Dear design team,

We run legal-advice offices with busy waiting rooms and short-staffed front desks. We want a wheeled reception robot that drives up to a visitor, turns its face to them, answers by voice and on a large portrait touch screen on its chest, then leads them to the right room. We need 200 a year.

The screen must show an A3 page at full size, with at least 15 mm of margin all round for touch keys. Wheelchair users must reach every key, so keep them between 400 and 1,250 mm above the floor. The face should turn 70 degrees to each side and, when looking ahead, nod 15 degrees up and down.

It has to pass between chairs: base no more than 650 mm across, turning on the spot within an 800 mm circle, and no taller than 1,650 mm. Two people lift it into a van, so 45 kg at most. It leads at 1.2 m/s, climbs 1 in 12 ramps, crosses 8 mm sills and never drives down our open stairs. Rooms are dry; IP20 will do.

People will lean on it. 30 N on the screen at about 1,030 mm, or 20 N halfway up the head from any side, must not tip it over. Forcing the head by hand must not break it. Staff need an emergency stop. Without power it must stand still on a ramp, yet roll by hand when staff want it moved.

It should work eight hours on a charge and recharge within eight hours overnight. Our docks have two contacts, 108 and 124 mm above the floor. We want to change the battery with the robot standing on its wheels.

The maker has a general workshop for metal and plastics, with the usual outside suppliers for castings, mouldings, extrusions, printed parts, springs, electronics and finishing.

Kind regards,
Head of Front Office

The designer's answer:

**A tall screen on a small base**

The hard part is a large screen held high on a base that passes between chairs. 30 N at 1,030 mm is 31 N m backward. 20 N at the middle of the face, about 1,330 mm up, is 27 N m from any side. I rate the robot at 32 kg, but the pieces add up to nearer 37 kg, still to be weighed. So I check tipping with 32 kg and driving with 37 kg.

A3 is 297 x 420 mm. A 24 inch panel is 299 mm wide and leaves no margin at the sides. A 27 inch panel shows about 336 x 598 mm, so I take that. Its frame is 405 x 680 mm, leans back 12 degrees and has its middle 835 mm up. The picture then runs from about 543 to 1,127 mm, all within reach.

The base is 570 mm across. The screen's lower edge stays inside the band straight ahead, but its corners lie 345 mm from the centre, 60 mm outside the band. They set the turning circle at 690 mm.

**Wheels that keep their grip**

Two driven wheels beside the centre let it turn on the spot. Castors carry the rest. A swivelling 80 mm castor with 30 mm of trail sweeps 70 mm, so its pivot must stay within about 200 mm of the centre, and its contact can swing in to 170 mm. Omni wheels in rigid forks don't swivel. I place five of them 220 to 226 mm out, and their contacts stay there.

With rigid drive wheels, a ramp's foot would lift them off the floor: castors 220 mm ahead and 185 mm behind leave a gap of about 8 mm. So each wheel is sprung, with 13 mm of droop and 10 mm of rise. On a 100 mm swinging arm pivoted at axle height, 3.5 N m of motor torque would change the wheel's load by 35 N. I use a vertical slide on two 10 mm rods in ball bushes instead, where thrust leaves the load alone. The spring gives (112 - 86) x 2.2 = 57 N. With its own weight, each wheel bears about 85 N.

The 160 mm hub motors give 3.5 / 0.08 = 44 N each, 88 N together. The ramp asks 37 x 9.81 x 0.083 = 30 N. At an 8 mm sill the front castor, with about 106 N on it, needs 0.75 x 106 = 80 N. On a narrow sill the pair behind it can carry 137 N and then needs 103 N, which the motors give only as a short peak. Grip is 170 x 0.7 = 119 N on a dry floor, but only 68 N at a friction of 0.4. The spring-applied brakes hold 75 N without current. A sunk button on the back lifts them while it is held, so staff can roll the robot.

From 1.2 m/s the brakes need 0.36 m on the level and 0.6 m down the ramp, before reaction time. A floor camera therefore slows it 1.4 m before an edge and, if it is still fast at 1.1 m, triggers the stop. Six cliff sensors, just ahead of the castors, back it up only at a crawl, and reversing is limited to 0.15 m/s.

**A spine, with shells that carry nothing**

Load-bearing shells would have to be opened for every repair. I stand a 40 x 40 mm aluminium profile on the lower deck, braced by two gussets on the upper one. With 30 N at screen height it bends about 0.3 mm above the gussets. Screen, fan, cameras and stop button bolt to its grooves, and solid pins through it set their heights.

The screen hangs on two 4.76 mm arms. It hooks on its upper screws and drops 10 mm, so nobody holds it while the lower ones go in.

At 200 a year, moulds for shells 800 mm tall are hard to justify. I form them from ABS to a 3 mm wall and rout the openings. Each shell must then open one way and have an even wall. The head is different: its back has 18 bosses and towers, which forming can't give, and it is only 205 x 292 mm, so it is injection moulded. Neck covers and dock housing have hollows and bosses facing several ways, so they are printed in PA12.

Brackets and decks are laser-cut aluminium or steel sheet. The chassis is 3 mm steel. Yoke and wheel carriers are milled, because their bearing seats must line up.

**A head that people will push**

An ordinary geared motor would need current or a brake to hold the head. Worm motors hold without either. For pan, 0.28 N m through 20:80 teeth, less a tenth, gives 1.0 N m at 72 degrees/s. Starting the head, about 0.01 kg m², in a tenth of a second takes 0.13 N m. For tilt, 1 N m through 20:40 gives 1.8 N m. The head, about 1.1 kg with its weight 60 mm ahead of the axis when nodded down, needs 0.65 N m.

A worm can't be driven backward, so a forced head could strip teeth. Each steel pinion is therefore clamped by a disc spring and slips, at 0.8 N m for pan and 1.3 N m for tilt. That limits the drive's push to about 40 N at the chin's front edge.

The pan shaft turns in two 25 x 37 x 7 bearings 27 mm apart. 20 N on the head loads them with up to 220 N, little for this size. The structure sets one limit: nodded fully down, the chin dips to 1,161 mm, below the screen's top edge at 1,168 mm, and its corners would swing close to the screen. So the controller nods only within 30 degrees of straight ahead.

**Power and cables**

The robot draws an estimated 64 W and shuts down with a twentieth of its charge left, so eight hours take 8 x 64 / 0.95 = 539 Wh, or 556 Wh once a second floor camera adds 2 W. A case 350 mm long holds only 512 Wh, enough for 7.6 h. I make it 384 mm long, which leaves just enough room for its cables behind the front castor. The pack is then 25.6 V, 22 Ah, 563 Wh. It lies under the chassis, where its 5.5 kg helps stability, and slides out at the rear. Charging at 4 A takes about five and a half hours. Two nickel-plated brass strips meet the dock's contacts.

Power and data mostly climb opposite sides of the column. Four leads pass the pan shaft's 16 mm lined bore. They twist 80 degrees over at least 225 mm, just inside their rating of 360 degrees a metre.

Motors, displays, computers, sensors, bearings, battery and castors are bought.

**Building and servicing**

The base is wired while it is open. Then come the decks with the column, the brackets, and the neck, built on a bench. After a test with the covers off, the shells go on, then head, screen and bumper pan. Last come battery, dock housing and hatch. Four hatch screws, four dock-housing screws and that housing's plugs free the battery with the robot on its wheels. Wheels and castors come out downward.

**Check against the brief**

- Size: met, with 570 mm base, 690 mm turning circle and 1,470 mm height.
- Mass: met, at 32 kg rated or 37 kg added up; to be weighed. Grips for lifting are missing.
- Screen and key heights: met, with 19.5 mm beside the page and keys from 543 to 1,127 mm.
- Head: met, 80 degrees each way and 20 up and down.
- Speed: met, 860 degrees/s on an 80 mm radius is 1.2 m/s.
- Ramp, and standing on it without power: met, with 88 N to drive and 75 N to hold against 30 N.
- Sill: met on dry floors, at peak torque; missed on slippery ones, 68 N against up to 103 N.
- Stairs: missed, since one camera alone guards them at speed; to be tested once the second is fitted.
- Pushes: met. With its weight an estimated 20 mm ahead of the axles, it goes over sideways at 314 N x 163 mm = 51 N m, against 31 N m at most. A side push on the head can lift castors and rock it first.
- Forced head: the clutches slip up to the stops at 85 and 22 degrees. What the stops' pins bear must be worked out; then to be tested.
- Emergency stop: met, by a button on the back that cuts all drives.
- Rolling by hand: met when switched off, since the pack feeds the release directly; missed with the pack empty or out, when the brakes stay on.
- Eight hours: not shown. The estimate gives 563 x 0.95 / 64 = 8.4 h, but screens, computers and sensors alone are rated at 57 W. The limit is a mean of 67 W with a new pack, so a working day's draw, driving included, must be measured, and ageing allowed for, before the pack is ordered.
- Recharge, dock contacts and battery change: met, with 5.5 h and strips at 108 and 124 mm.
- IP20: missed. A 12.5 mm ball must stay out, but the scanner's slot is 22 mm high and the gap between the screen's arms 40 mm wide.
- Voice and guiding: microphones, loudspeakers, scanner and cameras are drawn; to be tried in a busy waiting room.

Two weak spots remain. A person stumbling into it, say a fifth of its weight at 1.4 m, would tip it. Resisting that needs supports 280 mm out all round, which puts five castors on a 692 mm circle, beyond the 650 mm limit. And the screen's corners stand outside the soft safety edge, so the controller must steer by them.

The model below has none of these changes yet. All seven must be made before its release:

1. Widen the base to 650 mm, with castors further out and a low anti-tip ring; work out its clearance and test that stumble.
2. Put pressure-sensitive edges on the screen's lower corners; at 10 mm thick they make the turning circle 710 mm. Their leads still need a way through the screen's back and the column to the power board.
3. Add a second floor camera that triggers the stop by itself. Its place has to be worked out: higher up than the first, it would lose the far floor behind the screen's lower edge.
4. Give both brakes a spring-return hand release; it needs room at the carriers.
5. Find tyres with a friction of 103 / 170 = 0.6 on the smoothest floors; they may wear faster.
6. Close the openings with a laser-clear window for the scanner, through which the two front sonars' eyes must reach, a plate between the arms and guards in the pan's wells and sight holes; then test for IP20.
7. Fix two lifting grips to the chassis.

design.py (build123d, millimetres) builds the pieces and their assembly, and ends with product, the parts list, where each made piece names the folder of its shop programs. Its other words: bodies: what moves as one, the first standing still; joins: how the copies of a body hold; joints: a tree, each at 0 in the pose drawn; holds_by: the pair that keeps a setting, or hand, or load; stops: copies that meet at the end of a range; couples: gears, screws, belts and cables; followers: pushed along until they touch; rolls: how it runs on the floor; springs: their two ends; cables: drawn only; order: each copy with the way it comes from, and how far; show: about six seconds of the product at work; along: threaded on before the wire is fixed; yearly: how many are made in a year; spec: the ratings, loads, sizes and flows of such a product; drives: what moves each axis; tools: tool points with their payload. Part 1 of 5:

FILE: design.py
"""Reception robot on two hub motors, with a portrait chest screen and a head that pans and tilts. It faces -y."""
import functools
import math

from build123d import *


# Stock
THIN, SHEET, THICK = 1.52, 3.04, 4.76
BEND_R = {THIN: 1.5, SHEET: 4}  # inside radius for each thickness
CLEAR = {2: 2.4, 3: 3.4, 4: 4.5, 5: 5.5}  # clearance holes; holes at the thread's own size are tapped
SINK = 6.72  # countersink for ISO 10642 M3
CLINCH = {3: 4.2, 4: 5.4, 5: 6.4}  # holes for self-clinching nuts
WALL = 3  # formed shells
TAPE = 0.1  # glue line between shells
MOULD_WALL = 2.5
PILOT, BOSS_D = 2.4, 7  # for tapping screws 2.9

# Chassis
CHASSIS_Z, CHASSIS_R = 100, 260
CHASSIS_TOP = CHASSIS_Z + SHEET
CHASSIS_WINDOWS = [(0, -56, 88, 116), (0, 57, 116, 64), (0, 160, 84, 76), (0, 232, 90, 24),  # middle and size; they save weight and pass the cooling air
                   *((s * x, y, w, h) for s in (-1, 1) for x, y, w, h in ((100, 62, 26, 50), (68, 136, 36, 52), (106, -172, 60, 56), (182, 124, 44, 48)))]
CASTORS = [(0, -220), *((s * x, y) for s in (-1, 1) for x, y in ((186, -128), (128, 185)))]  # omni wheels need no room to swivel, so they stand just inside the band
TRACK, WHEEL_D, WHEEL_W, RIM_D, BRAKE_D, BRAKE_W = 400, 160, 44, 130, 64, 18
AXLE_Z = WHEEL_D / 2
AXLE_D, AXLE_FLAT, AXLE_END = 14, 6, 70  # the flat lies 6 from the axis; the end 70 from the wheel's middle
CAP_L, CAP_H, CAP_GAP, CAP_SCREW_Y, CAP_TAP = 44, 17, 1, 15, 16
POST_FLATS, POST_L, POST_TAP = 11.112, 123, 12
POSTS = [(s * x, y) for s in (-1, 1) for x, y in ((72, -135), (122, -96), (110, 108))]
MOTOR_WAY, BATTERY_WAY, CHASSIS_GROMMET = (100, -70), (0, -176), (30, 24, 33.6)  # its hole, bore and lip: the motors' plugs are 21.6 across corners
BATTERY, BATTERY_Y, BATTERY_PLAY, BATTERY_GRIP = (130, 384, 60), 70, 2, (60, 14, 18)  # the pack is a drawer: it comes out at the rear, and unplugs itself
PACK_PLUG, PACK_PLUG_IN, PACK_FLANGE, PACK_SOCKET, PACK_SCREW = (14, 24), 9, (20, 46, 6), (16, 26, 16), 18  # its blind-mate socket, whose flange lies against the tray's lip
PAD, PAD_GAP, PAD_X = (15, 40, 6), 7, 54  # foam pads: four under the chassis keep the pack down, with 1 mm of play
DOOR_GAP, DOOR_PAD = 4.3, (32, 18)  # and the door presses it home by two on its end: as squeezed, and their place
BATTERY_Z = CHASSIS_Z - PAD_GAP - BATTERY[2]
STRAP_W, STRAP_PITCH, STRAP_END, STRAP_SCREW, TRAY_LIP, TRAY_TAIL = 30, 218, 90, (81, 8), 56, 167
STRAP_SCREWS = [(s * STRAP_SCREW[0], BATTERY_Y + k * STRAP_PITCH / 2 + n * STRAP_SCREW[1]) for s in (-1, 1) for k in (-1, 1) for n in (-1, 1)]
DRIVER, DRIVER_Y, DRIVER_SCREW, DRIVER_FLANGE, DRIVER_PITCH = (120, 84, 30), 57, (70, 30), 3, 22
POWER_BOARD, POWER_Y, POWER_HOLES = (200, 108), 160, [(x, y) for x in (-95, 16, 95) for y in (-49, 49)]
BOARD_T, BOARD_LIFT = 1.6, 10
CLIFF_R, CLIFF, CLIFF_NOSE, CLIFF_SCREW, CLIFF_EAR, CLIFF_SIGHT = 246, (14, 12, 10), 8, 11, 2, 20  # they look down through chassis and pan
CLIFF_ANGLES = (-128, -100, -80, -52, 68, 112)  # four in front and two behind, each 20 mm or more ahead of its castor

# Suspension. Each wheel rises by itself, straight up on two rods, so that neither thrust nor braking nor the other wheel changes its load.
CARRIER_X, CARRIER_W, CARRIER_WALL, CARRIER_KNEE, CARRIER_CORNER = 143, 24, 11, 10, 3.4
CARRIER_WELL = (127, 157, 26, 36)  # the chassis' opening: its inner edge, its step, and half its length at the carrier and at the brake
DROOP, BUMP = 13, 10  # the foot of a 5 degree ramp takes 9 mm
ROD_D, ROD_Y, ROD_TAP = 10, 48, 12
BUSH_D, BUSH_L, BUSH_SPAN, BUSH_GROOVE = 19, 55, 44, (18, 1.3)  # linear ball bush LM10LUU
TOWER_W, TOWER_H, TOWER_LIFT = 26, 41.3, 7  # it holds a bush between two circlips, so high over the knee that stops the droop
KNEE_Z = CHASSIS_TOP + DROOP - AXLE_Z
SPRING_D, SPRING_WIRE, SPRING_COILS, SPRING_FITTED, SPRING_FREE = 18, 2, 18, 86, 112  # 2.2 N/mm, 57 N: with its own weight a wheel bears 85 N
SPRING_FLOOR, SPRING_POCKET, SPRING_POCKET_DEEP = 17, 19, 4
SPRING_Z = AXLE_Z + SPRING_FLOOR
GUIDE_D, GUIDE_SPIGOT = 19.05, 12  # bar

# Decks and column
LOWER_Z, LOWER_R = CHASSIS_TOP + POST_L, 183
LOWER_TOP = LOWER_Z + SHEET
DECK_GAP, UPPER_R = 30, 160
UPPER_Z = LOWER_TOP + DECK_GAP
UPPER_TOP = UPPER_Z + SHEET
GUSSET_FOOT, GUSSET_W, GUSSET_H, GUSSET_SCREWS = (38, 48), 120, 110, (35, 90)
DECK_STANDOFFS = [(sx * x, y) for sx in (-1, 1) for x, y in (GUSSET_FOOT, (GUSSET_FOOT[0], -GUSSET_FOOT[1]), (125, 0), (85, 110))]
GROMMET_HOLE, GROMMET_BORE, GROMMET_D, GROMMET_LIP = 20, 15, 23.6, 2
DECK_WAY, RIB_WAY, TOP_WAY, SENSOR_WAY = (112, 72), (60, 0), (44, -14), (52, 42)  # cable holes: power at -x, data at +x
SCANNER_Y, SCANNER_D, SCANNER_H, SCANNER_SCREW = -118, 70, 42, 20
RISER_DROP, RISER_W, RISER_X, RISER_END, RISER_SCREW = 16, 60, 40, 62, (53, 20)
SONAR_AT, SONAR, SONAR_EYE, SONAR_SCREW, SONAR_SOCKET = (128, -70), (20, 20, 24), (14, 14), (6.5, -5), (4, 8, 6)  # at the ends of the scanner's slot; its eye: across and height; its socket: y, across and long
MAIN_BOARD, MAIN_Y, NAV_BOARD, NAV_Y, COMPUTER_LIFT = (124, 64), 97, (100, 64), -97, 6
COLUMN_W, COLUMN_L, COLUMN_BORE, COLUMN_PORT, PORT_D, PORT_TAP = 40, 748, 6.8, 15, 4.2, 14
COLUMN_TOP = LOWER_TOP + COLUMN_L
COLUMN_SCREWS = [(x, y) for x in (-COLUMN_PORT, COLUMN_PORT) for y in (-COLUMN_PORT, COLUMN_PORT)]
GROOVE_W, GROOVE_LIP, GROOVE_DEEP, GROOVE_ROOM = 8.2, 4.5, 12.2, 20  # slot 8 profile
RIB_LEVELS, RIB_W, RIB_EAR, RIB_EAR_W, RIB_SCREW = (500, 760), 76, 18, 20, 11
TAB_ANGLES, TAB_W, TAB_H, TAB_SCREW, TAB_MAGNET = (15, 165, 195, 345), 14, 40, 12, 30
FLARE_SCREW_Z, FLARE_MAGNET_Z, FLARE_TAB_Z, FLARE_FEET = 280, 291, 302, (118, 132)
MAGNET_D, MAGNET_T, MAGNET_HOLE = 10, 3, 14
BRACKET_LEG, BRACKET_SCREWS, BRACKET_PIN = 61, (17, 53), 35
SEAT_PIN, SEAT_PIN_PRESS, SEAT_PIN_HOLE = (4, 50), 3.98, 4.2  # solid dowels through the column set the height of every rib, bracket and arm
CAMERA_REACH, CAMERA_RISE, CAMERA_D, CAMERA_L, CAMERA_SCREW = 90, 35, 38, 24, 24
FAN_Z, FAN_REACH, FAN_RISE = 610, 70, 46
FLOOR_DIP, FLOOR_KNEE, FLOOR_PANEL = 45, 68, (22, 14)  # the floor camera looks so far down, from behind the screen; its panel, below and above its axis
FLOOR_CAMERA, FLOOR_NOSE, FLOOR_WINDOW = (36, 22, 10), (20, 34), (24, 31, 7)  # its window's middle lies so far above its lens
STOP_Z, STOP_REACH, STOP_LIFT, STOP_HOLE, STOP_WINDOW = 720, 101, 30, 22.3, 36  # so low that a thumb's 45 N doesn't lift the rear castors
RELEASE_RISE, RELEASE_HOLE, RELEASE_WINDOW = 50, 16.2, 22  # the brakes' release button lies sunk above it
VENTS, VENT_L, VENT_W, VENT_PITCH = 6, 56, 6.35, 11

# Bumper pan and skirt
BAND_R, BAND_TOP, BAND_EDGE, BAND_T, BAND_LIP = 285, 82, 6, 10, 2  # the band is a soft safety edge round the pan
PAN_DRAFT = 2.6
PAN_HANG, PAN_WALL = 70, 3.2  # the band clears a 10 mm step and the foot of a ramp; the wall is what a 4 mm sheet draws to
BAND_LOW = CHASSIS_Z - PAN_HANG - PAN_WALL
PAN_SCREWS = [(s * x, y) for s in (-1, 1) for x, y in ((98, -222), (226, -102), (232, 98), (82, 213))]
CASTOR_WELL, WHEEL_WELL = (38, 84), (56, 152)
SKIRT_R, SKIRT_SLOPE, SKIRT_EDGE, LEDGE_R = 281.5, 0.62, 6, 163
SLOT_LOW, SLOT_TOP = LOWER_TOP + WALL, 254
SKIRT_SCREW_R, SKIRT_SCREWS = 174, 6
SKIRT_COVER_TOP, SKIRT_COVER_ANGLES = 229, (35, 39)  # half its span, at the band and at the slot

# Service hatch and charging dock housing at the rear
HATCH_W, HATCH_LOW, HATCH_GAP, HATCH_OPENING, HATCH_OPENING_R, HATCH_SCREW_X, HATCH_SCREW_Z = 286, 84, 0.55, 246, 205, 133, (122, 190)
RIVET_NUT_HOLE = 6
DOCK_R, DOCK_W, DOCK_FRONT, DOCK_TOP, DOCK_NOTCH_R, DOCK_LID = 280, 116, 222, 154, 235, 2
DOOR_W, DOOR_PLAY, DOOR_Y = 140, 1, BATTERY_Y + BATTERY[1] / 2 + DOOR_GAP  # the housing's foot is the battery's door, in a gap of the band
DOCK_EAR, DOCK_SCREWS = (14, 28, 4), [(x, y) for x in (-64.5, 64.5) for y in (228.5, 243.5)]
STRIP_LEVELS, STRIP_W, STRIP_T, STRIP_ANGLE, STRIP_SCREW = (108, 124), 12, 3.04, 10, 8
TERMINAL_ANGLE, TERMINAL_WINDOW, TERMINAL_T, WASHER, LOCK_WASHER = 4.5, (15, 9), 0.8, (3.2, 7, 0.5), (3.1, 6.2, 0.8)  # each lead is screwed to its strip's back, metal on metal
EYE_Z, EYE_ANGLE, EYE_NOSE, EYE_BODY = 141, 8.5, (14, 5), (17, 8)  # two sonars, and the receiver for the dock's beacon between them: across and long
NUT_POCKET = (10, 5.9, 2)  # across its boss, across flats, deep
SWITCH_AT, SOCKET_AT = (-20, 252), (20, 252)

# Column shells
SHELL_R, FLARE_Z, FLARE_R, SHOULDER_Z, SEAM = 107.5, 490, 455, 1072, 0.5
WINDOW_Z, WINDOW_D = 390, 40
NECKLINE_TOP_W, NECKLINE_LOW_W, NECKLINE_Z, NECKLINE_R = 188, 140, 908, 55
CHEST_LAP, CHEST_Y = 12, -30
CHEST_R = SHELL_R - WALL - TAPE
CHEST_SLOT, CHEST_SLOT_Z, CHEST_SCOOP, CHEST_LIP, BLANK_T = (104, 26), 1025, (140, 6, 22, 40), 3, 1.5  # the scoop: its floor's radius, its depth, and its slopes below and above
TOUCH_Z, TOUCH_D, TOUCH_FLANGE, TOUCH_DEEP, TOUCH_RING = 960, 40, 46, 8, (26, 34)
COVER_OUTLINE = [(54, 826), (80, 450), (127, 246)]  # side cover: half its width, and the height there
COVER_LAND = 80  # its edge is flat there, to lie on the router's table
FINGER_X, FINGER_W, FINGER_H = 138, 20, 14  # a notch in the front shell's foot, where a finger hooks the side cover
SHOULDER_R, SHOULDER_TOP_R, SHOULDER_RIM, SHOULDER_KNEE, SHOULDER_HOLE = 111.2, 85, 1068, 1079, 75

# Chest screen, about the middle of its face: y up, z toward the visitor
SCREEN_W, SCREEN_H, SCREEN_LEAN, SCREEN_Y, SCREEN_Z = 405, 680, 12, -210, 835
BEZEL_W, BEZEL_D, BEZEL_T, BEZEL_CORNER = 11.112, 25.4, 3, 7
TOUCH_GLASS_T = 2
BEZEL_SIDE_SCREWS, BEZEL_END_SCREWS, BEZEL_SCREW_Z = (-260, 0, 260), (-120, 120), -15
BACK_T, BACK_INSET, HUMP, HUMP_SLOPE, BACK_WINDOW = 2, 4, (320, 500, 14), 30, (132, 132, 8)
BACK_SCREWS = [(x, y) for x in (-184, 184) for y in (-310, 0, 310)]
BACK_HOLE = 4.3  # wide on its M3 screws, so that the long plastic cover finds the display's threads and can grow in the heat
VESA, VESA_Y = 100, 15  # VESA 100
MOUNT_L, MOUNT_FOOT, MOUNT_DEEP, MOUNT_SCREW_Y, MOUNT_SCREW_Z = 120, 60, 80, 25, -66
MOUNT_HOOK, MOUNT_MOUTH, MOUNT_PLAY = 10, 7, 0.2  # the screen drops so far onto its upper screws
ARM_LOW, ARM_TOP, ARM_NOSE, ARM_SCREWS, ARM_PIN = 792, 884, -52, (806, 838, 870), 825
ARM_X = COLUMN_W / 2 + THICK

# Pan drive, from the neck plate's underside
TOP_PLATE, NECK_LIFT, SHOULDER_LIFT = (156, 144, 45), 80, 50
NECK_PLATE_Z = COLUMN_TOP + SHEET + NECK_LIFT
SHOULDER_TOP = NECK_PLATE_Z + SHEET + SHOULDER_LIFT + WALL
NECK_STANDOFFS = [(-66, 18), (66, 18), (-45, -52), (45, -52)]
NECK_BOARD, NECK_BOARD_Y, NECK_HOLES = (84, 44), 48, [(x, y) for x in (-38, 38) for y in (-18, 18)]
MODULE, BACKLASH, PINION_TEETH, PAN_TEETH, TILT_TEETH, GEAR_W = 1, 0.1, 20, 80, 40, 7
PAN_CENTRES, TILT_CENTRES = MODULE * (PINION_TEETH + PAN_TEETH) / 2, MODULE * (PINION_TEETH + TILT_TEETH) / 2
# Each pinion is gripped between its hub's collar and a disc spring, and slips when a hand forces the head: at 0.8 N m for the pan and 1.3 N m for the tilt, as the nut is set.
# So the chin presses with 45 N at most where it comes near the screen's top edge, and a finger there is freed by hand
PINION_W, CLUTCH_COLLAR, CLUTCH_COLLAR_L, CLUTCH_D, CLUTCH_L, CLUTCH_DEEP, CLUTCH_THREAD_L = 6.5, 16, 5, 8, 17.5, 10.5, 6
CLUTCH_UNDERCUT = (7.6, 1.1)  # the pinion lies flat on the collar
CLUTCH_LIFTS = (4.3, 5.8)  # from each motor's face
DISC_D, DISC_BORE, PAN_DISC, TILT_DISC = 16, 8.2, (0.6, 0.77), (0.9, 1.11)  # DIN 2093, thick and high as fitted; free they are 1.05 and 1.25 high
PAN_BEARING, TILT_BEARING = (25, 37, 7), (8, 16, 5)  # 6805 and F688
HOUSING_D, HOUSING_FLANGE, HOUSING_FLANGE_H, HOUSING_DEEP, HOUSING_LIP, HOUSING_HOLE, HOUSING_SCREW_R = 44, 57, 7, 34, 3, 34, 25
SPACER = (36.8, 33.5, HOUSING_DEEP - 2 * PAN_BEARING[2])  # between the outer rings
SLEEVE = (28.5, 25.1, SPACER[2])  # and between the inner rings
PAN_GROOVE_W = 1.3  # DIN 471
PAN_BORE, PAN_END, PAN_SHOULDER, PAN_PILOT, PAN_PILOT_Z, PAN_GEAR_Z, PAN_FLANGE, PAN_FLANGE_H = 19, -39, 28, 32, 4, 8, 80, 7
SEAT_PLAY = 0.02  # both neck shafts slide into their bearings by hand
LINER_BORE, LINER_L, LINER_FLANGE, LINER_MOUTH, LINER_PRESS = 16, 10, 24, 3, 0.06  # a bush with a round mouth at each end of the bore, for the cables
PAN_RELIEF = (76, 1.5)  # the flange clears the pinion
PAN_GEAR_SCREW_R, PAN_GEAR_SCREWS = 24, (60, 180, 300)
PAN_RANGE, PAN_STOP, PAN_PIN_R, PAN_PIN = 80, 85, 34, (5, 30)
PAN_RING, TILT_RING = (46, 3.5), (17, 2.9)  # ring magnets: across, thick
READER, READER_HOLES, PAN_READER_X, TILT_READER_Z = (14, 6, 1.5), 10, 26.5, 12.5
LIMIT, LIMIT_X, LIMIT_Y, LIMIT_HOLES, LIMIT_HOLE_Y = (12.8, 6.5, 5.8), 38.5, 5.3, 6.5, 5
LEVER_AT, LEVER_L, LEVER_ANGLE = (5.2, -5.4), 13, 22  # its pivot, from the switch's holes; it is set by bending, to trip at 83 degrees of pan

# Neck, from the tilt axis
NECK_H = 123
TILT_Z = NECK_PLATE_Z + PAN_GEAR_Z + GEAR_W + PAN_FLANGE_H + NECK_H
NECK_D, COLLAR_D, COLLAR_LOW, COLLAR_TOP = 64, 72, -112, -85
SHROUD_R, SHROUD_W, SHROUD_BACK, SHROUD_PLAY = 50, 63, 13, 0.2  # a barrel about the tilt axis, which fills the head's notch at every angle
SHROUD_BOSS, SHROUD_SCREW_Z = 36.5, -18  # its boss passes the shoulder cap's hole, and it is screwed on after the cap
NECK_SCREW_X, NECK_SCREW_Z, NECK_WINDOW = 8, (-102, -70), (-6, 17.5, 16, 19)
YOKE_W, YOKE_WEB, YOKE_BLOCK, YOKE_LEG, YOKE_FOOT = 32, (2.5, 8), (-18, -13, 16), (14, -63), (30, 6)
YOKE_HEEL, YOKE_SHIN = (12.5, 15), (21, 25)  # the leg is cranked, clear of the pan shaft's mouth: x and height of each step
YOKE_SCREWS, YOKE_CORNER, YOKE_BLIND, NECK_TAP = [(25.5, -10), (25.5, 10)], 8, 7, 8
TILT_FLANGE, TILT_GEAR_X, TILT_HUB, TILT_NOSE, TILT_CROSS_PIN, TILT_CROSS_X = (18, 1.1), 12, 24, (10.4, 0.5), 3, 26
TILT_RANGE, TILT_STOP, TILT_PIN_R, TILT_PIN_ANGLE, TILT_PIN, TILT_PIN_IN, TILT_SLOT_W, TILT_SLOT_DEEP = 20, 22, 12.5, -30, (5, 20), 11.5, 6.35, 5.5
EAR_X, EAR_W, EAR_SCREW_Y, EAR_TAP, EAR_WELL, TILT_END, TILT_SEAT = 33, 28, 8.5, 10, 8.5, 35.8, TILT_BEARING[1] - 0.01
WAVE_OD, WAVE_ID, WAVE_T, WAVE_HIGH = 14, 8.2, 0.15, 0.6  # a wave washer behind a shim takes up the shaft's end play: 1.08 high when free
TILT_BEARING_X = YOKE_BLOCK[0] - TILT_FLANGE[1]
TILT_HUB_X = TILT_BEARING_X - TILT_NOSE[1] - WAVE_HIGH
TILT_GEAR_L, TILT_HUB_L = EAR_X - TILT_GEAR_X, EAR_X + TILT_HUB_X

# Head, about the tilt axis: y up along the face, z toward the visitor
HEAD_W, HEAD_H, HEAD_CORNER, HEAD_LOW, HEAD_LEAN = 205, 292, 32, -35, 12
HEAD_MID = HEAD_LOW + HEAD_H / 2
HEAD_BACK, HEAD_RIM, HEAD_EDGE, HEAD_DRAFT, GLASS_T = 12, 66, 8, 1.5, 1.5
HEAD_FLOOR = HEAD_BACK + MOULD_WALL
KNUCKLE, NOTCH_Z, NOTCH_W = (90, 42, -15), 40, 66.6
TOWERS, TOWER_Z = [(x, y) for x in (-86, 86) for y in (-10, 100, 232)], 56
SEAT_Z, SEAT_WEB, SEAT_SCREWS = 40, (38, 100), [(x, y) for x in (-22, 22) for y in (48, 92)]
HEAD_BOARD, HEAD_BOARD_Y, HEAD_BOARD_Z = (90, 60), 160, 24
SPEAKER, SPEAKER_X, SPEAKER_Y, SPEAKER_Z, SPEAKER_EAR = (18, 60, 22), 89, 152, 28, 35
GRILLE, GRILLE_PITCH, GRILLE_D, GRILLE_Z = (6, 7, 6), 8, 4, 40  # holes in each row
MICS, MIC_R, MIC_D, MIC_Z = 6, 14, 2, 41
PANEL, PANEL_Y = (143, 228, 5), 111  # face panel
LENS_AT, LENS_D = (55, 238), 7

# Sockets on the boards, about each board's middle
POWER_PLUGS = {"navigation": (-66, -47), "main": (-28, -47), "screen": (4, -47), "neck": (25.5, -46), "stop": (39, -46), "brake": (38, -39), "wheels": (61, -45), "battery": (80, -45),
               "sonars": (-94, -12), "cliff": (-94, 6), "rear cliff": (-94, 23), "edge": (-94, 37),
               "data": (-83, 47), "gauge": (-71, 47), "rear": (-57, 47), "floor": (-38, 47), "release": (-22, 47), "switch": (-6, 47), "strips": (30, 47), "socket": (50, 47)}
MAIN_FUSE, FUSE_PEG = (70, 28), 2.4  # its holder stands on a peg
NECK_PLUGS = {"power": (-25, 15), "data": (25, 15), "pan motor": (-11, 15), "limits": (7, 15), "tilt motor": (-25, -15), "tilt sensor": (-8, -15), "pan sensor": (25, -15)}

# Worm gear motor 46 x 32
WORM_BOX_L = 46  # gearbox length
WORM_BOX_W = 32  # gearbox width
WORM_BOX_H = 25  # gearbox height
WORM_END = 14.5  # from the shaft to the gearbox's far end
WORM_MOTOR = 24.4  # motor diameter
WORM_MOTOR_L = 31  # motor length
WORM_SHAFT = 6  # output shaft's diameter
WORM_OUT = 14  # shaft beyond the mounting face
WORM_FLAT = 5.5  # shaft across its flat
WORM_FLAT_L = 11  # length of the flat
WORM_BACK = 0  # shaft beyond the other side (0 = one shaft end)
WORM_BOSS = 10  # diameter of the bush round the shaft
WORM_BOSS_H = 0.8  # height of that bush
WORM_HX = 33  # fixing holes, along the gearbox
WORM_HY = 18  # fixing holes, across
WORM_SCREW = 3  # fixing thread, metric coarse
WORM_DEEP = 5  # depth of the thread

# Omni wheel castor 80
CASTOR_D = 80  # wheel diameter
CASTOR_W = 26  # over both rows of rollers
CASTOR_ROLLERS = 6  # in each row
CASTOR_ROLLER_L = 28  # roller length
CASTOR_H = CHASSIS_Z  # total height, floor to plate top
CASTOR_PW = 52  # plate, along the axle
CASTOR_PL = 50  # plate, across the axle
CASTOR_HX = 38  # bolt holes apart, along the axle
CASTOR_HY = 36  # bolt holes apart, across it
CASTOR_HUB = 28  # hub length, between the fork's legs
CASTOR_LEG = 20  # width of the legs
CASTOR_AXLE = 8  # axle bolt
CASTOR_T = 2.5  # sheet thickness

# Stop button 22 mm
STOP_D = 22  # threaded body in the hole
STOP_COLLAR = 29.5  # collar diameter
STOP_COLLAR_H = 11  # collar height
STOP_HEAD = 30  # mushroom head diameter
STOP_HEAD_H = 19  # head height
STOP_RISE = 39  # head's top above the panel, without a key
STOP_TRAVEL = 5  # travel to the latch
STOP_KEY_D = 0  # lock barrel in the head, 0 for twist release
STOP_PANEL = 2  # panel thickness that it is drawn for
STOP_MAX_PANEL = 5  # thickest panel
STOP_NUT = 29  # fixing ring diameter
STOP_NUT_H = 6  # fixing ring height
STOP_DEEP = 47  # depth behind the panel's front, without solder tabs
STOP_BLOCK_W = 10  # width of one contact block
STOP_BLOCK_L = 38  # length of the contact blocks
STOP_BLOCKS = 2  # contact blocks side by side
STOP_SCREW = 5.5  # head of a terminal screw, turned from behind (0: solder tabs)
STOP_TERM_W = 0  # solder tab's width (0: screw terminals)
STOP_TERM_T = 0  # solder tab's thickness
STOP_TERM_L = 0  # solder tab's length

# Release button 16 mm
RELEASE_BARREL = 16  # barrel thread, major diameter
RELEASE_HEAD = 18  # head diameter
RELEASE_HEAD_H = 2  # head height
RELEASE_BUTTON = 12  # button diameter
RELEASE_RAISE = 0.3  # how far the button stands above the head
RELEASE_TRAVEL = 2.5  # button travel
RELEASE_THREAD_L = 15  # threaded length behind the panel's front
RELEASE_DEPTH = 26  # depth behind the panel's front, without the tabs
RELEASE_TAB_PITCH = 4  # three tabs in a row
RELEASE_TAB_L = 7  # tab length
RELEASE_PANEL = 2  # panel thickness that the nut is drawn for
RELEASE_NUT = 18  # nut across flats
RELEASE_NUT_H = 3  # nut height

# Fan 60 x 25
FAN_S = 60  # side of the square frame
FAN_T = 25  # depth of the frame
FAN_P = 50  # pitch of the four screw holes
FAN_HOLE = 4.3  # screw hole
FAN_FL = 4  # thickness of each of the two flanges
FAN_BORE = 57  # air duct's inner diameter
FAN_HUB = 31  # rotor hub's diameter
FAN_BLADES = 7  # blades
FAN_ARMS = 3  # struts that hold the motor
FAN_ARM = 3  # depth of the struts
FAN_WIRE = 1.2  # lead's outer diameter

# Main switch
ROCKER_HOLE = 20  # hole in the panel
ROCKER_BEZEL = 23  # bezel's diameter
ROCKER_LIP = 2  # bezel's height above the panel
ROCKER_PANEL_MIN = 0.8  # thinnest panel
ROCKER_PANEL_MAX = 2.5  # thickest panel
ROCKER_DEPTH = 14  # body behind the panel's front, without terminals
ROCKER_BALL = 16.6  # rocker's diameter
ROCKER_TIP = 10  # rocker's tilt to either side
ROCKER_TABS = [(0, -3.5), (0, 3.5)]  # terminals' places
ROCKER_TAB = 4.8  # terminals' width
ROCKER_TAB_T = 0.8  # terminals' thickness
ROCKER_TAB_L = 8  # terminals' length

# Charge socket 5.5 x 2.5
SOCKET_PIN = 2.45  # centre pin
SOCKET_MOUTH = 6.3  # opening for the plug
SOCKET_FLANGE = 13.8  # flange diameter
SOCKET_FLANGE_H = 2  # flange height
SOCKET_NECK = 12  # major diameter of the neck's thread
SOCKET_FLATS = 11  # across the neck's two flats
SOCKET_LEN = 14  # neck length behind the panel's front
SOCKET_DEEP = 10  # depth that the plug enters
SOCKET_PANEL = 2  # panel thickness as drawn
SOCKET_NUT = 14  # nut, across flats
SOCKET_NUT_H = 4.3  # nut height
SOCKET_TAGS = [[0, 0], [0, -4], [0, 4]]  # solder tags, as [x, y]: centre pin, sleeve, switch
SOCKET_TAG = [2.2, 0.4, 4.5]  # tag: width, thickness, length

# Slot nut 8, M5
SLOT_NUT_THREAD = 5  # thread diameter
SLOT_NUT_L = 22  # length along the groove
SLOT_NUT_W = 13.5  # width under the lips
SLOT_NUT_B = 6.4  # thickness under the lips
SLOT_NUT_EDGE = 4  # height of the upright sides, above the bevels
SLOT_NUT_NECK = 7.8  # width of the rib that stands in the opening
SLOT_NUT_RIB = 1.2  # height of that rib
SLOT_NUT_END = 8  # from the thread's axis to the near end
SLOT_NUT_BALL = 3.5  # diameter of the sprung ball
SLOT_NUT_OUT = 1.3  # the ball stands out, pressed in by the groove's floor

# Circlips DIN 471 25 and 19
CLIP_T = 1.2  # ring thickness
CLIP_HOLE = 2  # plier holes
CLIP_WIDE = 4  # width of a lug, along the ring
PAN_CLIP_GROOVE = 23.9  # groove diameter
PAN_CLIP, BUSH_CLIP = (PAN_CLIP_GROOVE, 4.4, 3, 4.2), (BUSH_GROOVE[0], 3.9, 2.5, 3.4)  # groove, height of the lugs, width opposite the gap, and the gap as fitted

# Rivet nut M4
RIVET_NUT_D = 4  # thread
RIVET_NUT_BODY = 5.9  # body diameter
RIVET_NUT_HEAD = 6.9  # head diameter
RIVET_NUT_HT = 0.5  # head thickness
RIVET_NUT_L = 10.5  # whole length before setting
RIVET_NUT_TL = 4.5  # threaded length, at the far end
RIVET_NUT_NECK = 4.7  # bore of the thin-walled neck


UP = (Align.CENTER, Align.CENTER, Align.MIN)
DOWN = (Align.CENTER, Align.CENTER, Align.MAX)
SIDES = (-1, 1)


def polar(r, angle):
    return r * math.cos(math.radians(angle)), r * math.sin(math.radians(angle))


def corners(w, h, x=0, y=0):
    return [(x + sx * w / 2, y + sy * h / 2) for sx in SIDES for sy in SIDES]


def facing(point, way):
    """A place whose z points that way."""
    return Plane(tuple(point), z_dir=tuple(way)).location


def rounded_outline(points, radii):
    """A polygon with a radius at each corner; 0 leaves it sharp."""
    with BuildSketch() as outline:
        with BuildLine():
            Polyline(*points, close=True)
        make_face()
        for point, radius in zip(points, radii):
            if radius:
                fillet(outline.vertices().sort_by_distance(point)[0], radius)
    return outline.sketch


def bent_section(points, t):
    """The section of a bent sheet: one face runs through the points, and the metal lies left of them."""
    p = [complex(*q) for q in points]
    ways = [(b - a) / abs(b - a) for a, b in zip(p, p[1:])]
    other = [p[0] + 1j * t * ways[0], *(q + 1j * t * (a + b) / (1 + (a / b).real) for q, a, b in zip(p[1:], ways, ways[1:])), p[-1] + 1j * t * ways[-1]]
    left = [(b / a).imag > 0 for a, b in zip(ways, ways[1:])]
    near, far = [BEND_R[t] + t * turn for turn in left], [BEND_R[t] + t * (not turn) for turn in left]
    return rounded_outline([(q.real, q.imag) for q in p + other[::-1]], [0, *near, 0, 0, *far[::-1], 0])


def drafted(w, h, corner, z0, z1, draft, edge=0, at=(0, 0)):
    """A block that narrows from z0 to z1, where its edge is rounded."""
    with BuildPart() as block:
        with BuildSketch(Plane((*at, z0), x_dir=(1, 0, 0), z_dir=(0, 0, math.copysign(1, z1 - z0)))):
            RectangleRounded(w, h, corner)
        extrude(amount=abs(z1 - z0), taper=draft)
        if edge:
            fillet(block.edges().group_by(Axis.Z)[-1 if z1 > z0 else 0], edge)
    return block.part


def pin(d, z0, z1, draft=0.5):
    """A cone that is d across at z0 and widens toward z1."""
    wide = d / 2 + abs(z1 - z0) * math.tan(math.radians(draft))
    with BuildPart() as cone:
        with Locations((0, 0, min(z0, z1))):
            Cone(*((d / 2, wide) if z1 > z0 else (wide, d / 2)), abs(z1 - z0), align=UP)
    return cone.part


def turned(points, radii=None):
    """A body of revolution about z through (radius, z) points."""
    with BuildPart() as body:
        revolve(Plane.XZ * rounded_outline(points, radii or [0] * len(points)), axis=Axis.Z)
    return body.part


# Shells. Each body is the outer face, grown by so much.

def pan_radius(z, grow=0):
    return BAND_R - BAND_T + grow - (BAND_TOP - z) * math.tan(math.radians(PAN_DRAFT))


def pan_body(grow, top):
    low = BAND_LOW - grow
    return turned([(0, low), (pan_radius(low, grow), low), (pan_radius(top, grow), top), (0, top)], [0, BAND_EDGE + grow, 0, 0])


def skirt_radius(z, grow=0):
    return SKIRT_R + grow * math.hypot(1, SKIRT_SLOPE) - (z - BAND_TOP) * SKIRT_SLOPE


def skirt_body(grow, low, top, edge):
    return turned([(0, low), (skirt_radius(low, grow), low), (skirt_radius(top, grow), top), (0, top)], [0, 0, edge, 0])


def column_radius(z, grow=0):
    return SHELL_R + FLARE_R - math.sqrt((FLARE_R - grow) ** 2 - max(FLARE_Z - z, 0) ** 2)


def column_profile(grow, low, top):
    foot, waist = (column_radius(low, grow), low), (SHELL_R + grow, FLARE_Z)
    with BuildSketch() as profile:
        with BuildLine():
            Polyline(foot, (0, low), (0, top), (SHELL_R + grow, top), waist)
            TangentArc(waist, foot, tangent=(0, -1))
        make_face()
    return profile.sketch


def column_body(grow, low, top):
    with BuildPart() as body:
        revolve(Plane.XZ * column_profile(grow, low, top), axis=Axis.Z)
    return body.part


def on_column(z, angle, grow=0):
    """A place on the column's shell, with its z pointing out."""
    lean = math.asin(max(FLARE_Z - z, 0) / (FLARE_R - grow))
    return facing((*polar(column_radius(z, grow), angle), z), (*polar(math.cos(lean), angle), math.sin(lean)))


def shell_screws(angles):
    return [on_column(z, a) * Pos(Z=-0.1) for a in angles for z in (FLARE_SCREW_Z, *(level + TAB_SCREW for level in RIB_LEVELS))]


def shell_magnets(angles):
    """Where the side covers' magnets lie, on the covers' inner faces."""
    return [on_column(z, a, TAPE) * Pos(Z=-0.25 if z > FLARE_Z else -0.17) for a in angles for z in (FLARE_MAGNET_Z, *(level + TAB_MAGNET for level in RIB_LEVELS))]


def shoulder_body(grow, low):
    draft, knee = math.tan(math.radians(3)), complex(SHOULDER_R - 0.6, SHOULDER_KNEE)
    slope = complex(SHOULDER_TOP_R, SHOULDER_TOP) - knee
    run = slope.real / slope.imag
    side = lambda z: knee.real + (knee.imag - z) * draft + grow
    chamfer_r = lambda z: knee.real + (z - knee.imag) * run + grow * math.hypot(1, run)
    meet = knee.imag + (side(knee.imag) - chamfer_r(knee.imag)) / (run + draft)
    top = SHOULDER_TOP + grow
    return turned([(0, low), (side(low), low), (side(meet), meet), (chamfer_r(top), top), (0, top)], [0, 0, 8 + grow, 6 + grow, 0])


def pan_wells():
    return [*(Pos(x, y) * RectangleRounded(*CASTOR_WELL, 10) for x, y in CASTORS), *(Pos(s * TRACK / 2) * RectangleRounded(*WHEEL_WELL, 10) for s in SIDES),
            *(Pos(*polar(CLIFF_R, a)) * Circle(CLIFF_SIGHT / 2) for a in CLIFF_ANGLES)]


def door_gap():
    """The battery's way out through the pan and the band, seen from above."""
    x, front, rear = DOOR_W / 2 + DOOR_PLAY, DOOR_Y - 2 * DOOR_GAP, BAND_R + 10
    return rounded_outline([(-x, front), (x, front), (x, rear), (-x, rear)], [7, 7, 0, 0])


def make_bumper_pan():
    wells = pan_wells()
    with BuildPart() as pan:
        add(pan_body(0, BAND_TOP))
        add(pan_body(-PAN_WALL, BAND_TOP + 1), mode=Mode.SUBTRACT)
        for well in (*wells, door_gap()):
            extrude(well, amount=CHASSIS_Z, mode=Mode.SUBTRACT)
        with Locations(*PAN_SCREWS):
            Cylinder(CLEAR[4] / 2, CHASSIS_Z, align=UP, mode=Mode.SUBTRACT)
    return pan.part


def make_safety_edge():
    """It is sold straight, and takes the pan's curve and draft when it is stuck on; its chamber and contacts are left solid"""
    top = BAND_TOP - SEAM
    with BuildPart() as edge:
        add(turned([(pan_radius(BAND_LOW, TAPE), BAND_LOW), (BAND_R, BAND_LOW), (BAND_R, top), (pan_radius(top, TAPE), top)], [0, BAND_EDGE, BAND_LIP, 0]))
        extrude(door_gap(), amount=CHASSIS_Z, mode=Mode.SUBTRACT)
    return edge.part


def rear_notch(width, radius):
    with BuildSketch() as notch:
        Rectangle(width, BAND_R + 5, align=(Align.CENTER, Align.MIN))
        Circle(radius, mode=Mode.SUBTRACT)
        fillet(notch.vertices().sort_by(Axis.Y)[:2], 4.5)
    return notch.sketch


def dock_notch():
    return rear_notch(DOCK_W + 3, DOCK_NOTCH_R)


def hatch_screws():
    """On the skirt's outer face."""
    spots = [(s * HATCH_SCREW_X, math.sqrt(skirt_radius(z) ** 2 - HATCH_SCREW_X ** 2), z) for s in SIDES for z in HATCH_SCREW_Z]
    return [facing((x, y, z), (x, y, SKIRT_SLOPE * skirt_radius(z))) for x, y, z in spots]


def make_skirt():
    with BuildPart() as skirt:
        add(skirt_body(0, BAND_TOP, SLOT_LOW, SKIRT_EDGE))
        add(skirt_body(-WALL, BAND_TOP - 1, SLOT_LOW - WALL, SKIRT_EDGE - WALL), mode=Mode.SUBTRACT)
        Cylinder(LEDGE_R, SLOT_TOP, align=UP, mode=Mode.SUBTRACT)
        extrude(rear_notch(HATCH_OPENING, HATCH_OPENING_R), amount=SLOT_TOP, mode=Mode.SUBTRACT)
        with PolarLocations(SKIRT_SCREW_R, SKIRT_SCREWS):
            Cylinder(CLEAR[4] / 2, SLOT_TOP, align=UP, mode=Mode.SUBTRACT)
        with Locations(*hatch_screws()):
            Cylinder(RIVET_NUT_HOLE / 2, 4 * WALL, mode=Mode.SUBTRACT)
    return skirt.part


def make_service_hatch():
    """Behind it lie the dock housing's screws, the fuses, and the plugs of the power board and the wheel driver."""
    with BuildPart() as hatch:
        add(skirt_body(HATCH_GAP + WALL, HATCH_LOW, SKIRT_COVER_TOP, 0))
        add(skirt_body(HATCH_GAP, BAND_TOP, SLOT_LOW, 0), mode=Mode.SUBTRACT)
        Box(HATCH_W, BAND_R + 5, SLOT_TOP, align=(Align.CENTER, Align.MIN, Align.MIN), mode=Mode.INTERSECT)
        extrude(dock_notch(), amount=SLOT_TOP, mode=Mode.SUBTRACT)
        with Locations(*hatch_screws()):
            Cylinder(5 / 2, 4 * WALL, mode=Mode.SUBTRACT)
    return hatch.part


def skirt_cover_edge():
    """The cover's edge seen from above, from beyond its top to beyond its foot."""
    foot, top = (complex(*polar(skirt_radius(z, TAPE + WALL), a)) for z, a in zip((BAND_TOP, SKIRT_COVER_TOP), SKIRT_COVER_ANGLES))
    return [((top + (foot - top) * k).real, (top + (foot - top) * k).imag) for k in (-0.15, 1.1)]


def make_skirt_cover():
    (x0, y0), (x1, y1) = skirt_cover_edge()
    with BuildPart() as cover:
        add(skirt_body(TAPE + WALL, BAND_TOP + SEAM, SKIRT_COVER_TOP, 0))
        add(skirt_body(TAPE, BAND_TOP, SLOT_LOW, 0), mode=Mode.SUBTRACT)
        with BuildSketch():
            Polygon((x0, -y0), (x1, -y1), (BAND_R + 5, -y1), (BAND_R + 5, y1), (x1, y1), (x0, y0), align=None)
        extrude(amount=SLOT_TOP, mode=Mode.INTERSECT)
    return cover.part


def column_half(low):
    """The half toward +y, with the holes for its screws and for the side covers' magnets."""
    with BuildPart() as half:
        add(column_body(0, low, SHOULDER_Z))
        add(column_body(-WALL, low - 1, SHOULDER_Z + 1), mode=Mode.SUBTRACT)
        split(bisect_by=Plane((0, SEAM, 0), z_dir=(0, 1, 0)))
        for place in shell_screws(TAB_ANGLES[:2]):
            add(place * countersink(), mode=Mode.SUBTRACT)
        with Locations(*shell_magnets(TAB_ANGLES[:2])):
            Cylinder(MAGNET_HOLE / 2, 4 * WALL, mode=Mode.SUBTRACT)
    return half.part


def countersink(deep=6):
    """The hole for an M3 countersunk screw whose head's top lies at z = 0."""
    return turned([(0, 1), (SINK / 2 + 1, 1), (CLEAR[3] / 2, (CLEAR[3] - SINK) / 2), (CLEAR[3] / 2, -deep), (0, -deep)])


def neckline():
    top = SHOULDER_Z + 8
    return rounded_outline([(-NECKLINE_TOP_W / 2, top), (-NECKLINE_LOW_W / 2, NECKLINE_Z), (NECKLINE_LOW_W / 2, NECKLINE_Z), (NECKLINE_TOP_W / 2, top)], [0, NECKLINE_R, NECKLINE_R, 0])


def front_windows():
    with BuildSketch() as windows:
        with Locations((0, WINDOW_Z)):
            Circle(WINDOW_D / 2)
        with Locations((0, (ARM_LOW + ARM_TOP) / 2)):  # for the screen's arms
            RectangleRounded(2 * ARM_X + 5, ARM_TOP - ARM_LOW + 6, 4)
        with Locations((0, FAN_Z - FAN_RISE + (floor_seat() * Pos(Z=FLOOR_NOSE[1])).position.Z + FLOOR_WINDOW[2])):  # for the floor camera
            SlotOverall(FLOOR_WINDOW[1], FLOOR_WINDOW[0], rotation=90)
    return windows.sketch


def finger_notch(side):
    left, right, low, top = side * FINGER_X - FINGER_W / 2, side * FINGER_X + FINGER_W / 2, SLOT_TOP - 8, SLOT_TOP + FINGER_H
    return rounded_outline([(left, low), (right, low), (right, top), (left, top)], [0, 0, 7, 7])


def make_column_front():
    with BuildPart() as front:
        add(column_half(SLOT_TOP), rotation=(0, 0, 180))
        extrude(Plane.XZ * neckline(), amount=BAND_R, dir=(0, -1, 0), mode=Mode.SUBTRACT)
        extrude(Plane.XZ * front_windows(), amount=BAND_R, dir=(0, -1, 0), mode=Mode.SUBTRACT)
        for s in SIDES:
            extrude(Plane.XZ * finger_notch(s), amount=BAND_R, dir=(0, -1, 0), mode=Mode.SUBTRACT)
    return front.part


def vent_levels():
    return [FAN_Z + (k - (VENTS - 1) / 2) * VENT_PITCH for k in range(VENTS)]


def make_column_back():
    with BuildPart() as back:
        add(column_half(SLOT_LOW + TAPE))
        with BuildSketch(Plane.XZ):  # stop button, release button and vents
            with Locations((0, STOP_Z)):
                Circle(STOP_WINDOW / 2)
            with Locations((0, STOP_Z + RELEASE_RISE)):
                Circle(RELEASE_WINDOW / 2)
            with Locations(*[(0, z) for z in vent_levels()]):
                SlotOverall(VENT_L, VENT_W)
        extrude(amount=-BAND_R, mode=Mode.SUBTRACT)
    return back.part


def cover_outline():
    top, waist, foot = COVER_OUTLINE
    with BuildSketch() as outline:
        with BuildLine():
            upper = TangentArc(top, waist, tangent=polar(1, -88))
            TangentArc(waist, foot, tangent=upper % 1)
            TangentArc(top, (-top[0], top[1]), tangent=polar(1, 92))
            mirror(upper, about=Plane.YZ)
            TangentArc((-waist[0], waist[1]), (-foot[0], foot[1]), tangent=(-(upper % 1).X, (upper % 1).Y))
            Line(foot, (-foot[0], foot[1]))
        make_face()
    return outline.sketch


def make_side_cover():
    with BuildPart() as cover:
        add(column_body(TAPE + WALL, SLOT_TOP, SHOULDER_Z))
        add(column_body(TAPE, SLOT_TOP - 1, SHOULDER_Z + 1), mode=Mode.SUBTRACT)
        extrude(Plane.YZ * cover_outline(), amount=BAND_R, dir=(1, 0, 0), mode=Mode.INTERSECT)
        split(bisect_by=Plane.YZ.offset(COVER_LAND))
    return cover.part


def scoop_axis():
    return Pos(Y=CHEST_SCOOP[0] + CHEST_SCOOP[1] - CHEST_R)


def chest_body(inset, low, top):
    """A cylinder, shrunk by inset, with a flatter scoop round the window that runs out at its sides."""
    floor, rise, slopes = CHEST_SCOOP[0] - inset, 2 * CHEST_SCOOP[1], [math.radians(a) for a in CHEST_SCOOP[2:]]
    knees = [CHEST_SLOT_Z + s * (CHEST_SLOT[1] / 2 + CHEST_LIP + inset * math.tan(a / 2)) for s, a in zip(SIDES, slopes)]
    rims = [z + s * rise / math.tan(a) for z, s, a in zip(knees, SIDES, slopes)]
    with BuildPart() as body:
        with Locations((0, 0, low)):
            Cylinder(CHEST_R - inset, top - low, align=UP)
        add(scoop_axis() * turned([(floor, knees[0]), (floor + rise, rims[0]), (floor + rise, rims[1]), (floor, knees[1])]), mode=Mode.SUBTRACT)
    return body.part


def chest_windows():
    with BuildSketch() as windows:
        with Locations((0, CHEST_SLOT_Z)):
            SlotOverall(*CHEST_SLOT)
        with Locations((0, TOUCH_Z)):
            Circle(TOUCH_D / 2 + 0.15)
    return windows.sketch


def make_chest_panel():
    low = NECKLINE_Z - CHEST_LAP
    with BuildPart() as panel:
        add(chest_body(0, low, SHOULDER_Z))
        add(chest_body(WALL, low - 1, SHOULDER_Z + 1), mode=Mode.SUBTRACT)
        split(bisect_by=Plane((0, CHEST_Y, 0), z_dir=(0, -1, 0)))
        extrude(Plane.XZ * chest_windows(), amount=SHELL_R, dir=(0, -1, 0), mode=Mode.SUBTRACT)
    return panel.part


def make_chest_window():
    """It is blind, since the screen stands before it; its flange is glued behind the scoop's floor."""
    floor = CHEST_SCOOP[0]
    back = floor - WALL - TAPE
    with BuildPart() as window:
        for grow, r in ((CHEST_LIP, back), (-0.3, floor - SEAM)):  # the flange, and the pane that fills the slot
            with BuildPart(mode=Mode.ADD):
                with BuildSketch(Plane.XZ):
                    SlotOverall(CHEST_SLOT[0] + 2 * grow, CHEST_SLOT[1] + 2 * grow)
                extrude(amount=SHELL_R)
                with Locations(scoop_axis()):
                    Cylinder(r, 2 * CHEST_SLOT[1], mode=Mode.INTERSECT)
        with Locations(scoop_axis()):
            Cylinder(back - BLANK_T, 2 * CHEST_SLOT[1], mode=Mode.SUBTRACT)
    return window.part


def make_shoulder_cap():
    with BuildPart() as cap:
        add(shoulder_body(0, SHOULDER_RIM))
        add(shoulder_body(-WALL, SHOULDER_RIM - 1), mode=Mode.SUBTRACT)
        with Locations((0, 0, SHOULDER_TOP)):
            Cylinder(SHOULDER_HOLE / 2, 4 * WALL, mode=Mode.SUBTRACT)
            with Locations(*NECK_STANDOFFS):
                Cylinder(CLEAR[4] / 2, 4 * WALL, mode=Mode.SUBTRACT)
    return cap.part


def strip_screws():
    return [facing((*polar(DOCK_R + STRIP_T, 90 + s * STRIP_SCREW), z), (*polar(1, 90 + s * STRIP_SCREW), 0)) for z in STRIP_LEVELS for s in SIDES]


def strip_nuts():
    """On the housing's inner face, with y up."""
    backs = [Plane(place * Pos(Z=-STRIP_T - MOULD_WALL - 0.02) * Rot(X=180)) for place in strip_screws()]
    return [Plane(back.origin, x_dir=Vector(0, 0, 1).cross(back.z_dir), z_dir=back.z_dir).location for back in backs]


def terminal_seats():
    """On each strip's back, with y up and z pointing in."""
    angle = 90 + TERMINAL_ANGLE
    return [Plane((*polar(DOCK_R - 0.02, angle), z), x_dir=(*polar(1, angle - 90), 0), z_dir=(*polar(-1, angle), 0)).location for z in STRIP_LEVELS]


def eye_seats():
    """Inside the dock housing, with z looking out; the middle one is the dock receiver's."""
    return [facing((*polar(DOCK_R - EYE_NOSE[1], a), EYE_Z), (*polar(1, a), 0)) for a in (90 - EYE_ANGLE, 90, 90 + EYE_ANGLE)]

def door_body(inset):
    r, low, top = BAND_R - inset, BAND_LOW + inset, BAND_TOP - SEAM - inset
    with BuildPart() as body:
        add(turned([(0, low), (r, low), (r, top), (0, top)], [0, BAND_EDGE - inset, 0, 0]))
        with Locations((0, DOOR_Y + inset)):
            Box(DOOR_W - 2 * inset, BAND_R, BAND_TOP, align=(Align.CENTER, Align.MIN, Align.MIN), mode=Mode.INTERSECT)
    return body.part


def make_dock_housing():
    """With the hatch off, four screws from above free it, and the battery is drawn out behind it."""
    low = BAND_TOP - 2 * MOULD_WALL
    with BuildPart() as housing:
        add(door_body(0))
        for inset, lid, mode in ((0, 0, Mode.ADD), (MOULD_WALL, DOCK_LID, Mode.SUBTRACT)):
            with BuildSketch(Plane.XY.offset(low)):
                Circle(DOCK_R - inset)
                with Locations((0, DOCK_FRONT)):
                    Rectangle(DOCK_W - 2 * inset, DOCK_R, align=(Align.CENTER, Align.MIN), mode=Mode.INTERSECT)
            extrude(amount=DOCK_TOP - low - lid, mode=mode)
        add(door_body(MOULD_WALL), mode=Mode.SUBTRACT)
        Box(2 * DOCK_W, 2 * DOOR_Y, CHASSIS_TOP, align=UP, mode=Mode.SUBTRACT)
        with Locations(*eye_seats()):
            Cylinder(EYE_BODY[0] / 2 + 0.5, EYE_NOSE[1] - 1, align=UP)
            Cylinder(EYE_NOSE[0] / 2 + 0.15, 2 * EYE_NOSE[1], align=UP, mode=Mode.SUBTRACT)
        with BuildSketch(Plane.XY.offset(CHASSIS_TOP)):
            with Locations(*mirrored(((DOCK_W + DOCK_EAR[0]) / 2 - 1, DOCK_FRONT + DOCK_EAR[1] / 2))):
                Rectangle(*DOCK_EAR[:2])
            with Locations(*DOCK_SCREWS):
                Circle(CLEAR[4] / 2, mode=Mode.SUBTRACT)
        extrude(amount=DOCK_EAR[2])
        with BuildSketch(*terminal_seats()):
            SlotOverall(*TERMINAL_WINDOW)
        extrude(amount=2 * MOULD_WALL, both=True, mode=Mode.SUBTRACT)
        with Locations((*SWITCH_AT, DOCK_TOP)):
            Cylinder(ROCKER_HOLE / 2, 10, mode=Mode.SUBTRACT)
        with Locations((*SOCKET_AT, DOCK_TOP)):
            Cylinder(SOCKET_NECK / 2 + 0.2, 10, mode=Mode.SUBTRACT)
        with Locations(*strip_nuts()):
            Cylinder(NUT_POCKET[0] / 2, 2 * NUT_POCKET[2])
        with BuildSketch(*strip_nuts()):
            RegularPolygon(NUT_POCKET[1] / 2, 6, major_radius=False)
        extrude(amount=NUT_POCKET[2], mode=Mode.SUBTRACT)
        with Locations(*strip_screws()):
            Cylinder(CLEAR[3] / 2 + 0.1, 14, mode=Mode.SUBTRACT)
    return housing.part


def make_charging_strip():
    with BuildPart() as strip:
        with BuildSketch(Plane.XY.offset(STRIP_LEVELS[0])):
            Circle(DOCK_R + STRIP_T)
            Circle(DOCK_R, mode=Mode.SUBTRACT)
            Polygon((0, 0), *(polar(2 * DOCK_R, 90 + s * STRIP_ANGLE) for s in SIDES), align=None, mode=Mode.INTERSECT)
        extrude(amount=STRIP_W / 2, both=True)
        add([place * countersink() for place in strip_screws()[:2]], mode=Mode.SUBTRACT)
        with Locations(terminal_seats()[0]):
            Cylinder(3 / 2, 4 * STRIP_T, mode=Mode.SUBTRACT)
    return strip.part


# Chest screen

def bezel_bar(length, screws):
    """An aluminium angle along x, mitred and rounded at both ends; its outer corner lies on the x axis."""
    with BuildPart() as bar:
        with BuildSketch(Plane.YZ):
            Polygon((0, 0), (-BEZEL_W, 0), (-BEZEL_W, -BEZEL_T), (-BEZEL_T, -BEZEL_T), (-BEZEL_T, -BEZEL_D), (0, -BEZEL_D), align=None)
        extrude(amount=length / 2, both=True)
        for s in SIDES:
            split(bisect_by=Plane((s * length / 2, 0, 0), z_dir=(-s, 1, 0)))
        with BuildSketch():
            RectangleRounded(length, 4 * BEZEL_W, BEZEL_CORNER, align=(Align.CENTER, Align.MAX))
        extrude(amount=-BEZEL_D, mode=Mode.INTERSECT)
        for x in screws:
            add(facing((x, 0, BEZEL_SCREW_Z), (0, 1, 0)) * countersink(), mode=Mode.SUBTRACT)
    return bar.part


def make_bezel_side():
    return bezel_bar(SCREEN_H, BEZEL_SIDE_SCREWS)


def make_bezel_end():
    return bezel_bar(SCREEN_W, BEZEL_END_SCREWS)


def screen_back_body(grow, margin):
    """The face that lies on the display, at z = 0, with its hump; grown toward +z."""
    w, h, high = HUMP
    wide = grow / math.cos(math.radians(HUMP_SLOPE))
    with BuildPart() as body:
        with Locations((0, 0, grow)):
            Box(SCREEN_W + 2 * margin, SCREEN_H + 2 * margin, 8 + grow, align=DOWN)
        add(drafted(w + 2 * wide, h + 2 * wide, 40 + wide, 0, high + grow, HUMP_SLOPE, 5 + grow))
        fillet(body.faces().filter_by(Plane.XY).sort_by(Axis.Z)[1].inner_wires()[0].edges(), 6 - grow)
    return body.part


def make_screen_back():
    with BuildPart() as back:
        add(screen_back_body(BACK_T, -BACK_INSET))
        add(screen_back_body(0, 0), mode=Mode.SUBTRACT)
        with BuildSketch():
            with Locations((0, VESA_Y)):
                RectangleRounded(*BACK_WINDOW)
            with Locations(*BACK_SCREWS):
                Circle(BACK_HOLE / 2)
        extrude(amount=2 * HUMP[2], both=True, mode=Mode.SUBTRACT)
    return back.part


# Head and neck covers

def neck_body(inset):
    r, collar = NECK_D / 2 - inset, COLLAR_D / 2 - inset
    with BuildPart() as body:
        with BuildSketch(Plane.XZ):
            with BuildLine():
                Polyline((0, r), (0, COLLAR_LOW), (collar, COLLAR_LOW), (collar, COLLAR_TOP - inset), (r, COLLAR_TOP + 2 - inset), (r, 0))
                TangentArc((r, 0), (0, r), tangent=(0, 1))
            make_face()
        revolve(axis=Axis.Z)
    return body.part


def neck_screws(side):
    return [facing((NECK_SCREW_X, side * (YOKE_W / 2 + MOULD_WALL), z), (0, side, 0)) for z in NECK_SCREW_Z]


def neck_half(side):
    with BuildPart() as room:
        add(neck_body(MOULD_WALL))
        with Locations(*neck_screws(side)):
            with Locations((0, 0, -MOULD_WALL)):
                Cylinder(5.2, COLLAR_D, align=UP, mode=Mode.SUBTRACT)
    with BuildPart() as half:
        add(neck_body(0))
        add(room.part, mode=Mode.SUBTRACT)
        split(bisect_by=Plane((0, side * 0.15, 0), z_dir=(0, side, 0)))
        Cylinder(TILT_HUB / 2 + 1, COLLAR_D, rotation=(0, 90, 0), mode=Mode.SUBTRACT)
        with Locations(*neck_screws(side)):
            Cylinder(3.3, COLLAR_D, align=UP, mode=Mode.SUBTRACT)
            Cylinder(CLEAR[3] / 2 + 0.1, 4 * MOULD_WALL, mode=Mode.SUBTRACT)
    return half.part


def shroud_seat():
    """On the end of the neck's boss, with z toward the visitor."""
    return facing((0, -SHROUD_BOSS, SHROUD_SCREW_Z), (0, -1, 0))


def make_neck_front():
    x, z, w, h = NECK_WINDOW
    with BuildPart() as front:
        add(neck_half(-1))
        with BuildSketch(Plane.XZ):  # the head's cables leave here
            with Locations((x, z)):
                RectangleRounded(w, h, 4)
        extrude(amount=NECK_D, mode=Mode.SUBTRACT)
        with Locations(shroud_seat()):
            Cylinder(BOSS_D / 2, SHROUD_BOSS - NECK_D / 2 + 1, align=DOWN)
            Cylinder(PILOT / 2, SHROUD_BOSS / 2, align=DOWN, mode=Mode.SUBTRACT)
    return front.part


def shroud_body(inset):
    """The quarter of a barrel that lies in front of the tilt axis and below it."""
    with BuildPart() as body:
        with BuildSketch(Plane.YZ):
            Circle(SHROUD_R - inset)
            with Locations((0, -inset)):
                Rectangle(SHROUD_R, SHROUD_R, align=(Align.MAX, Align.MAX), mode=Mode.INTERSECT)
        extrude(amount=SHROUD_W / 2 - inset, both=True)
    return body.part


def make_neck_shroud():
    """It sits on the neck like a saddle."""
    with BuildPart() as room:
        add(shroud_body(MOULD_WALL))
        with Locations(shroud_seat()):
            Cylinder(5.2, SHROUD_R, align=UP, mode=Mode.SUBTRACT)
    with BuildPart() as shroud:
        add(shroud_body(0))
        add(room.part, mode=Mode.SUBTRACT)
        Cylinder(NECK_D / 2 + SHROUD_PLAY, 3 * SHROUD_R, mode=Mode.SUBTRACT)
        split(bisect_by=Plane.XZ.offset(SHROUD_BACK))
        with Locations(shroud_seat() * Pos(Z=MOULD_WALL)):
            Cylinder(3.3, SHROUD_R, align=UP, mode=Mode.SUBTRACT)
            Cylinder(CLEAR[3] / 2, 4 * MOULD_WALL, mode=Mode.SUBTRACT)
    return shroud.part


def make_neck_back():
    return neck_half(1)


def head_body(inset):
    """The head's back shell with the hump over the tilt joint, shrunk by inset."""
    w, h, deep = KNUCKLE
    with BuildPart() as body:
        add(drafted(HEAD_W - 2 * inset, HEAD_H - 2 * inset, HEAD_CORNER - inset, HEAD_RIM, HEAD_BACK + inset, HEAD_DRAFT, HEAD_EDGE - inset, (0, HEAD_MID)))
        add(drafted(w - 2 * inset, h - 2 * inset, 12 - inset, HEAD_FLOOR + 1, deep + inset, 2, HEAD_EDGE - inset))
    return body.part


def neck_notch():
    """The room in which the neck swings."""
    with BuildPart() as notch:
        with BuildSketch(Plane.XY.offset(KNUCKLE[2] - 2)):
            with Locations((0, -NECK_D / 2)):
                SlotCenterToCenter(NECK_D, NOTCH_W + 2, rotation=90)
        extrude(amount=NOTCH_Z - KNUCKLE[2] + 2, taper=1)
        for long, across in ((TILT_END, TILT_BEARING[0]), (EAR_X, TILT_HUB)):  # the tilt shaft's ends and hubs pass here
            add(drafted(2 * long + 2.6, across + 3, 2, KNUCKLE[2] - 2, KNUCKLE[2] + 6, 1))
    return notch.part


def head_bosses():
    """Each boss for a tapping screw: x, y and the height of its top."""
    return [*((x, y, HEAD_BOARD_Z) for x, y in corners(HEAD_BOARD[0] - 8, HEAD_BOARD[1] - 8, 0, HEAD_BOARD_Y)),
            *((x, y, SPEAKER_Z) for x, y in corners(2 * SPEAKER_X, 2 * SPEAKER_EAR, 0, SPEAKER_Y))]
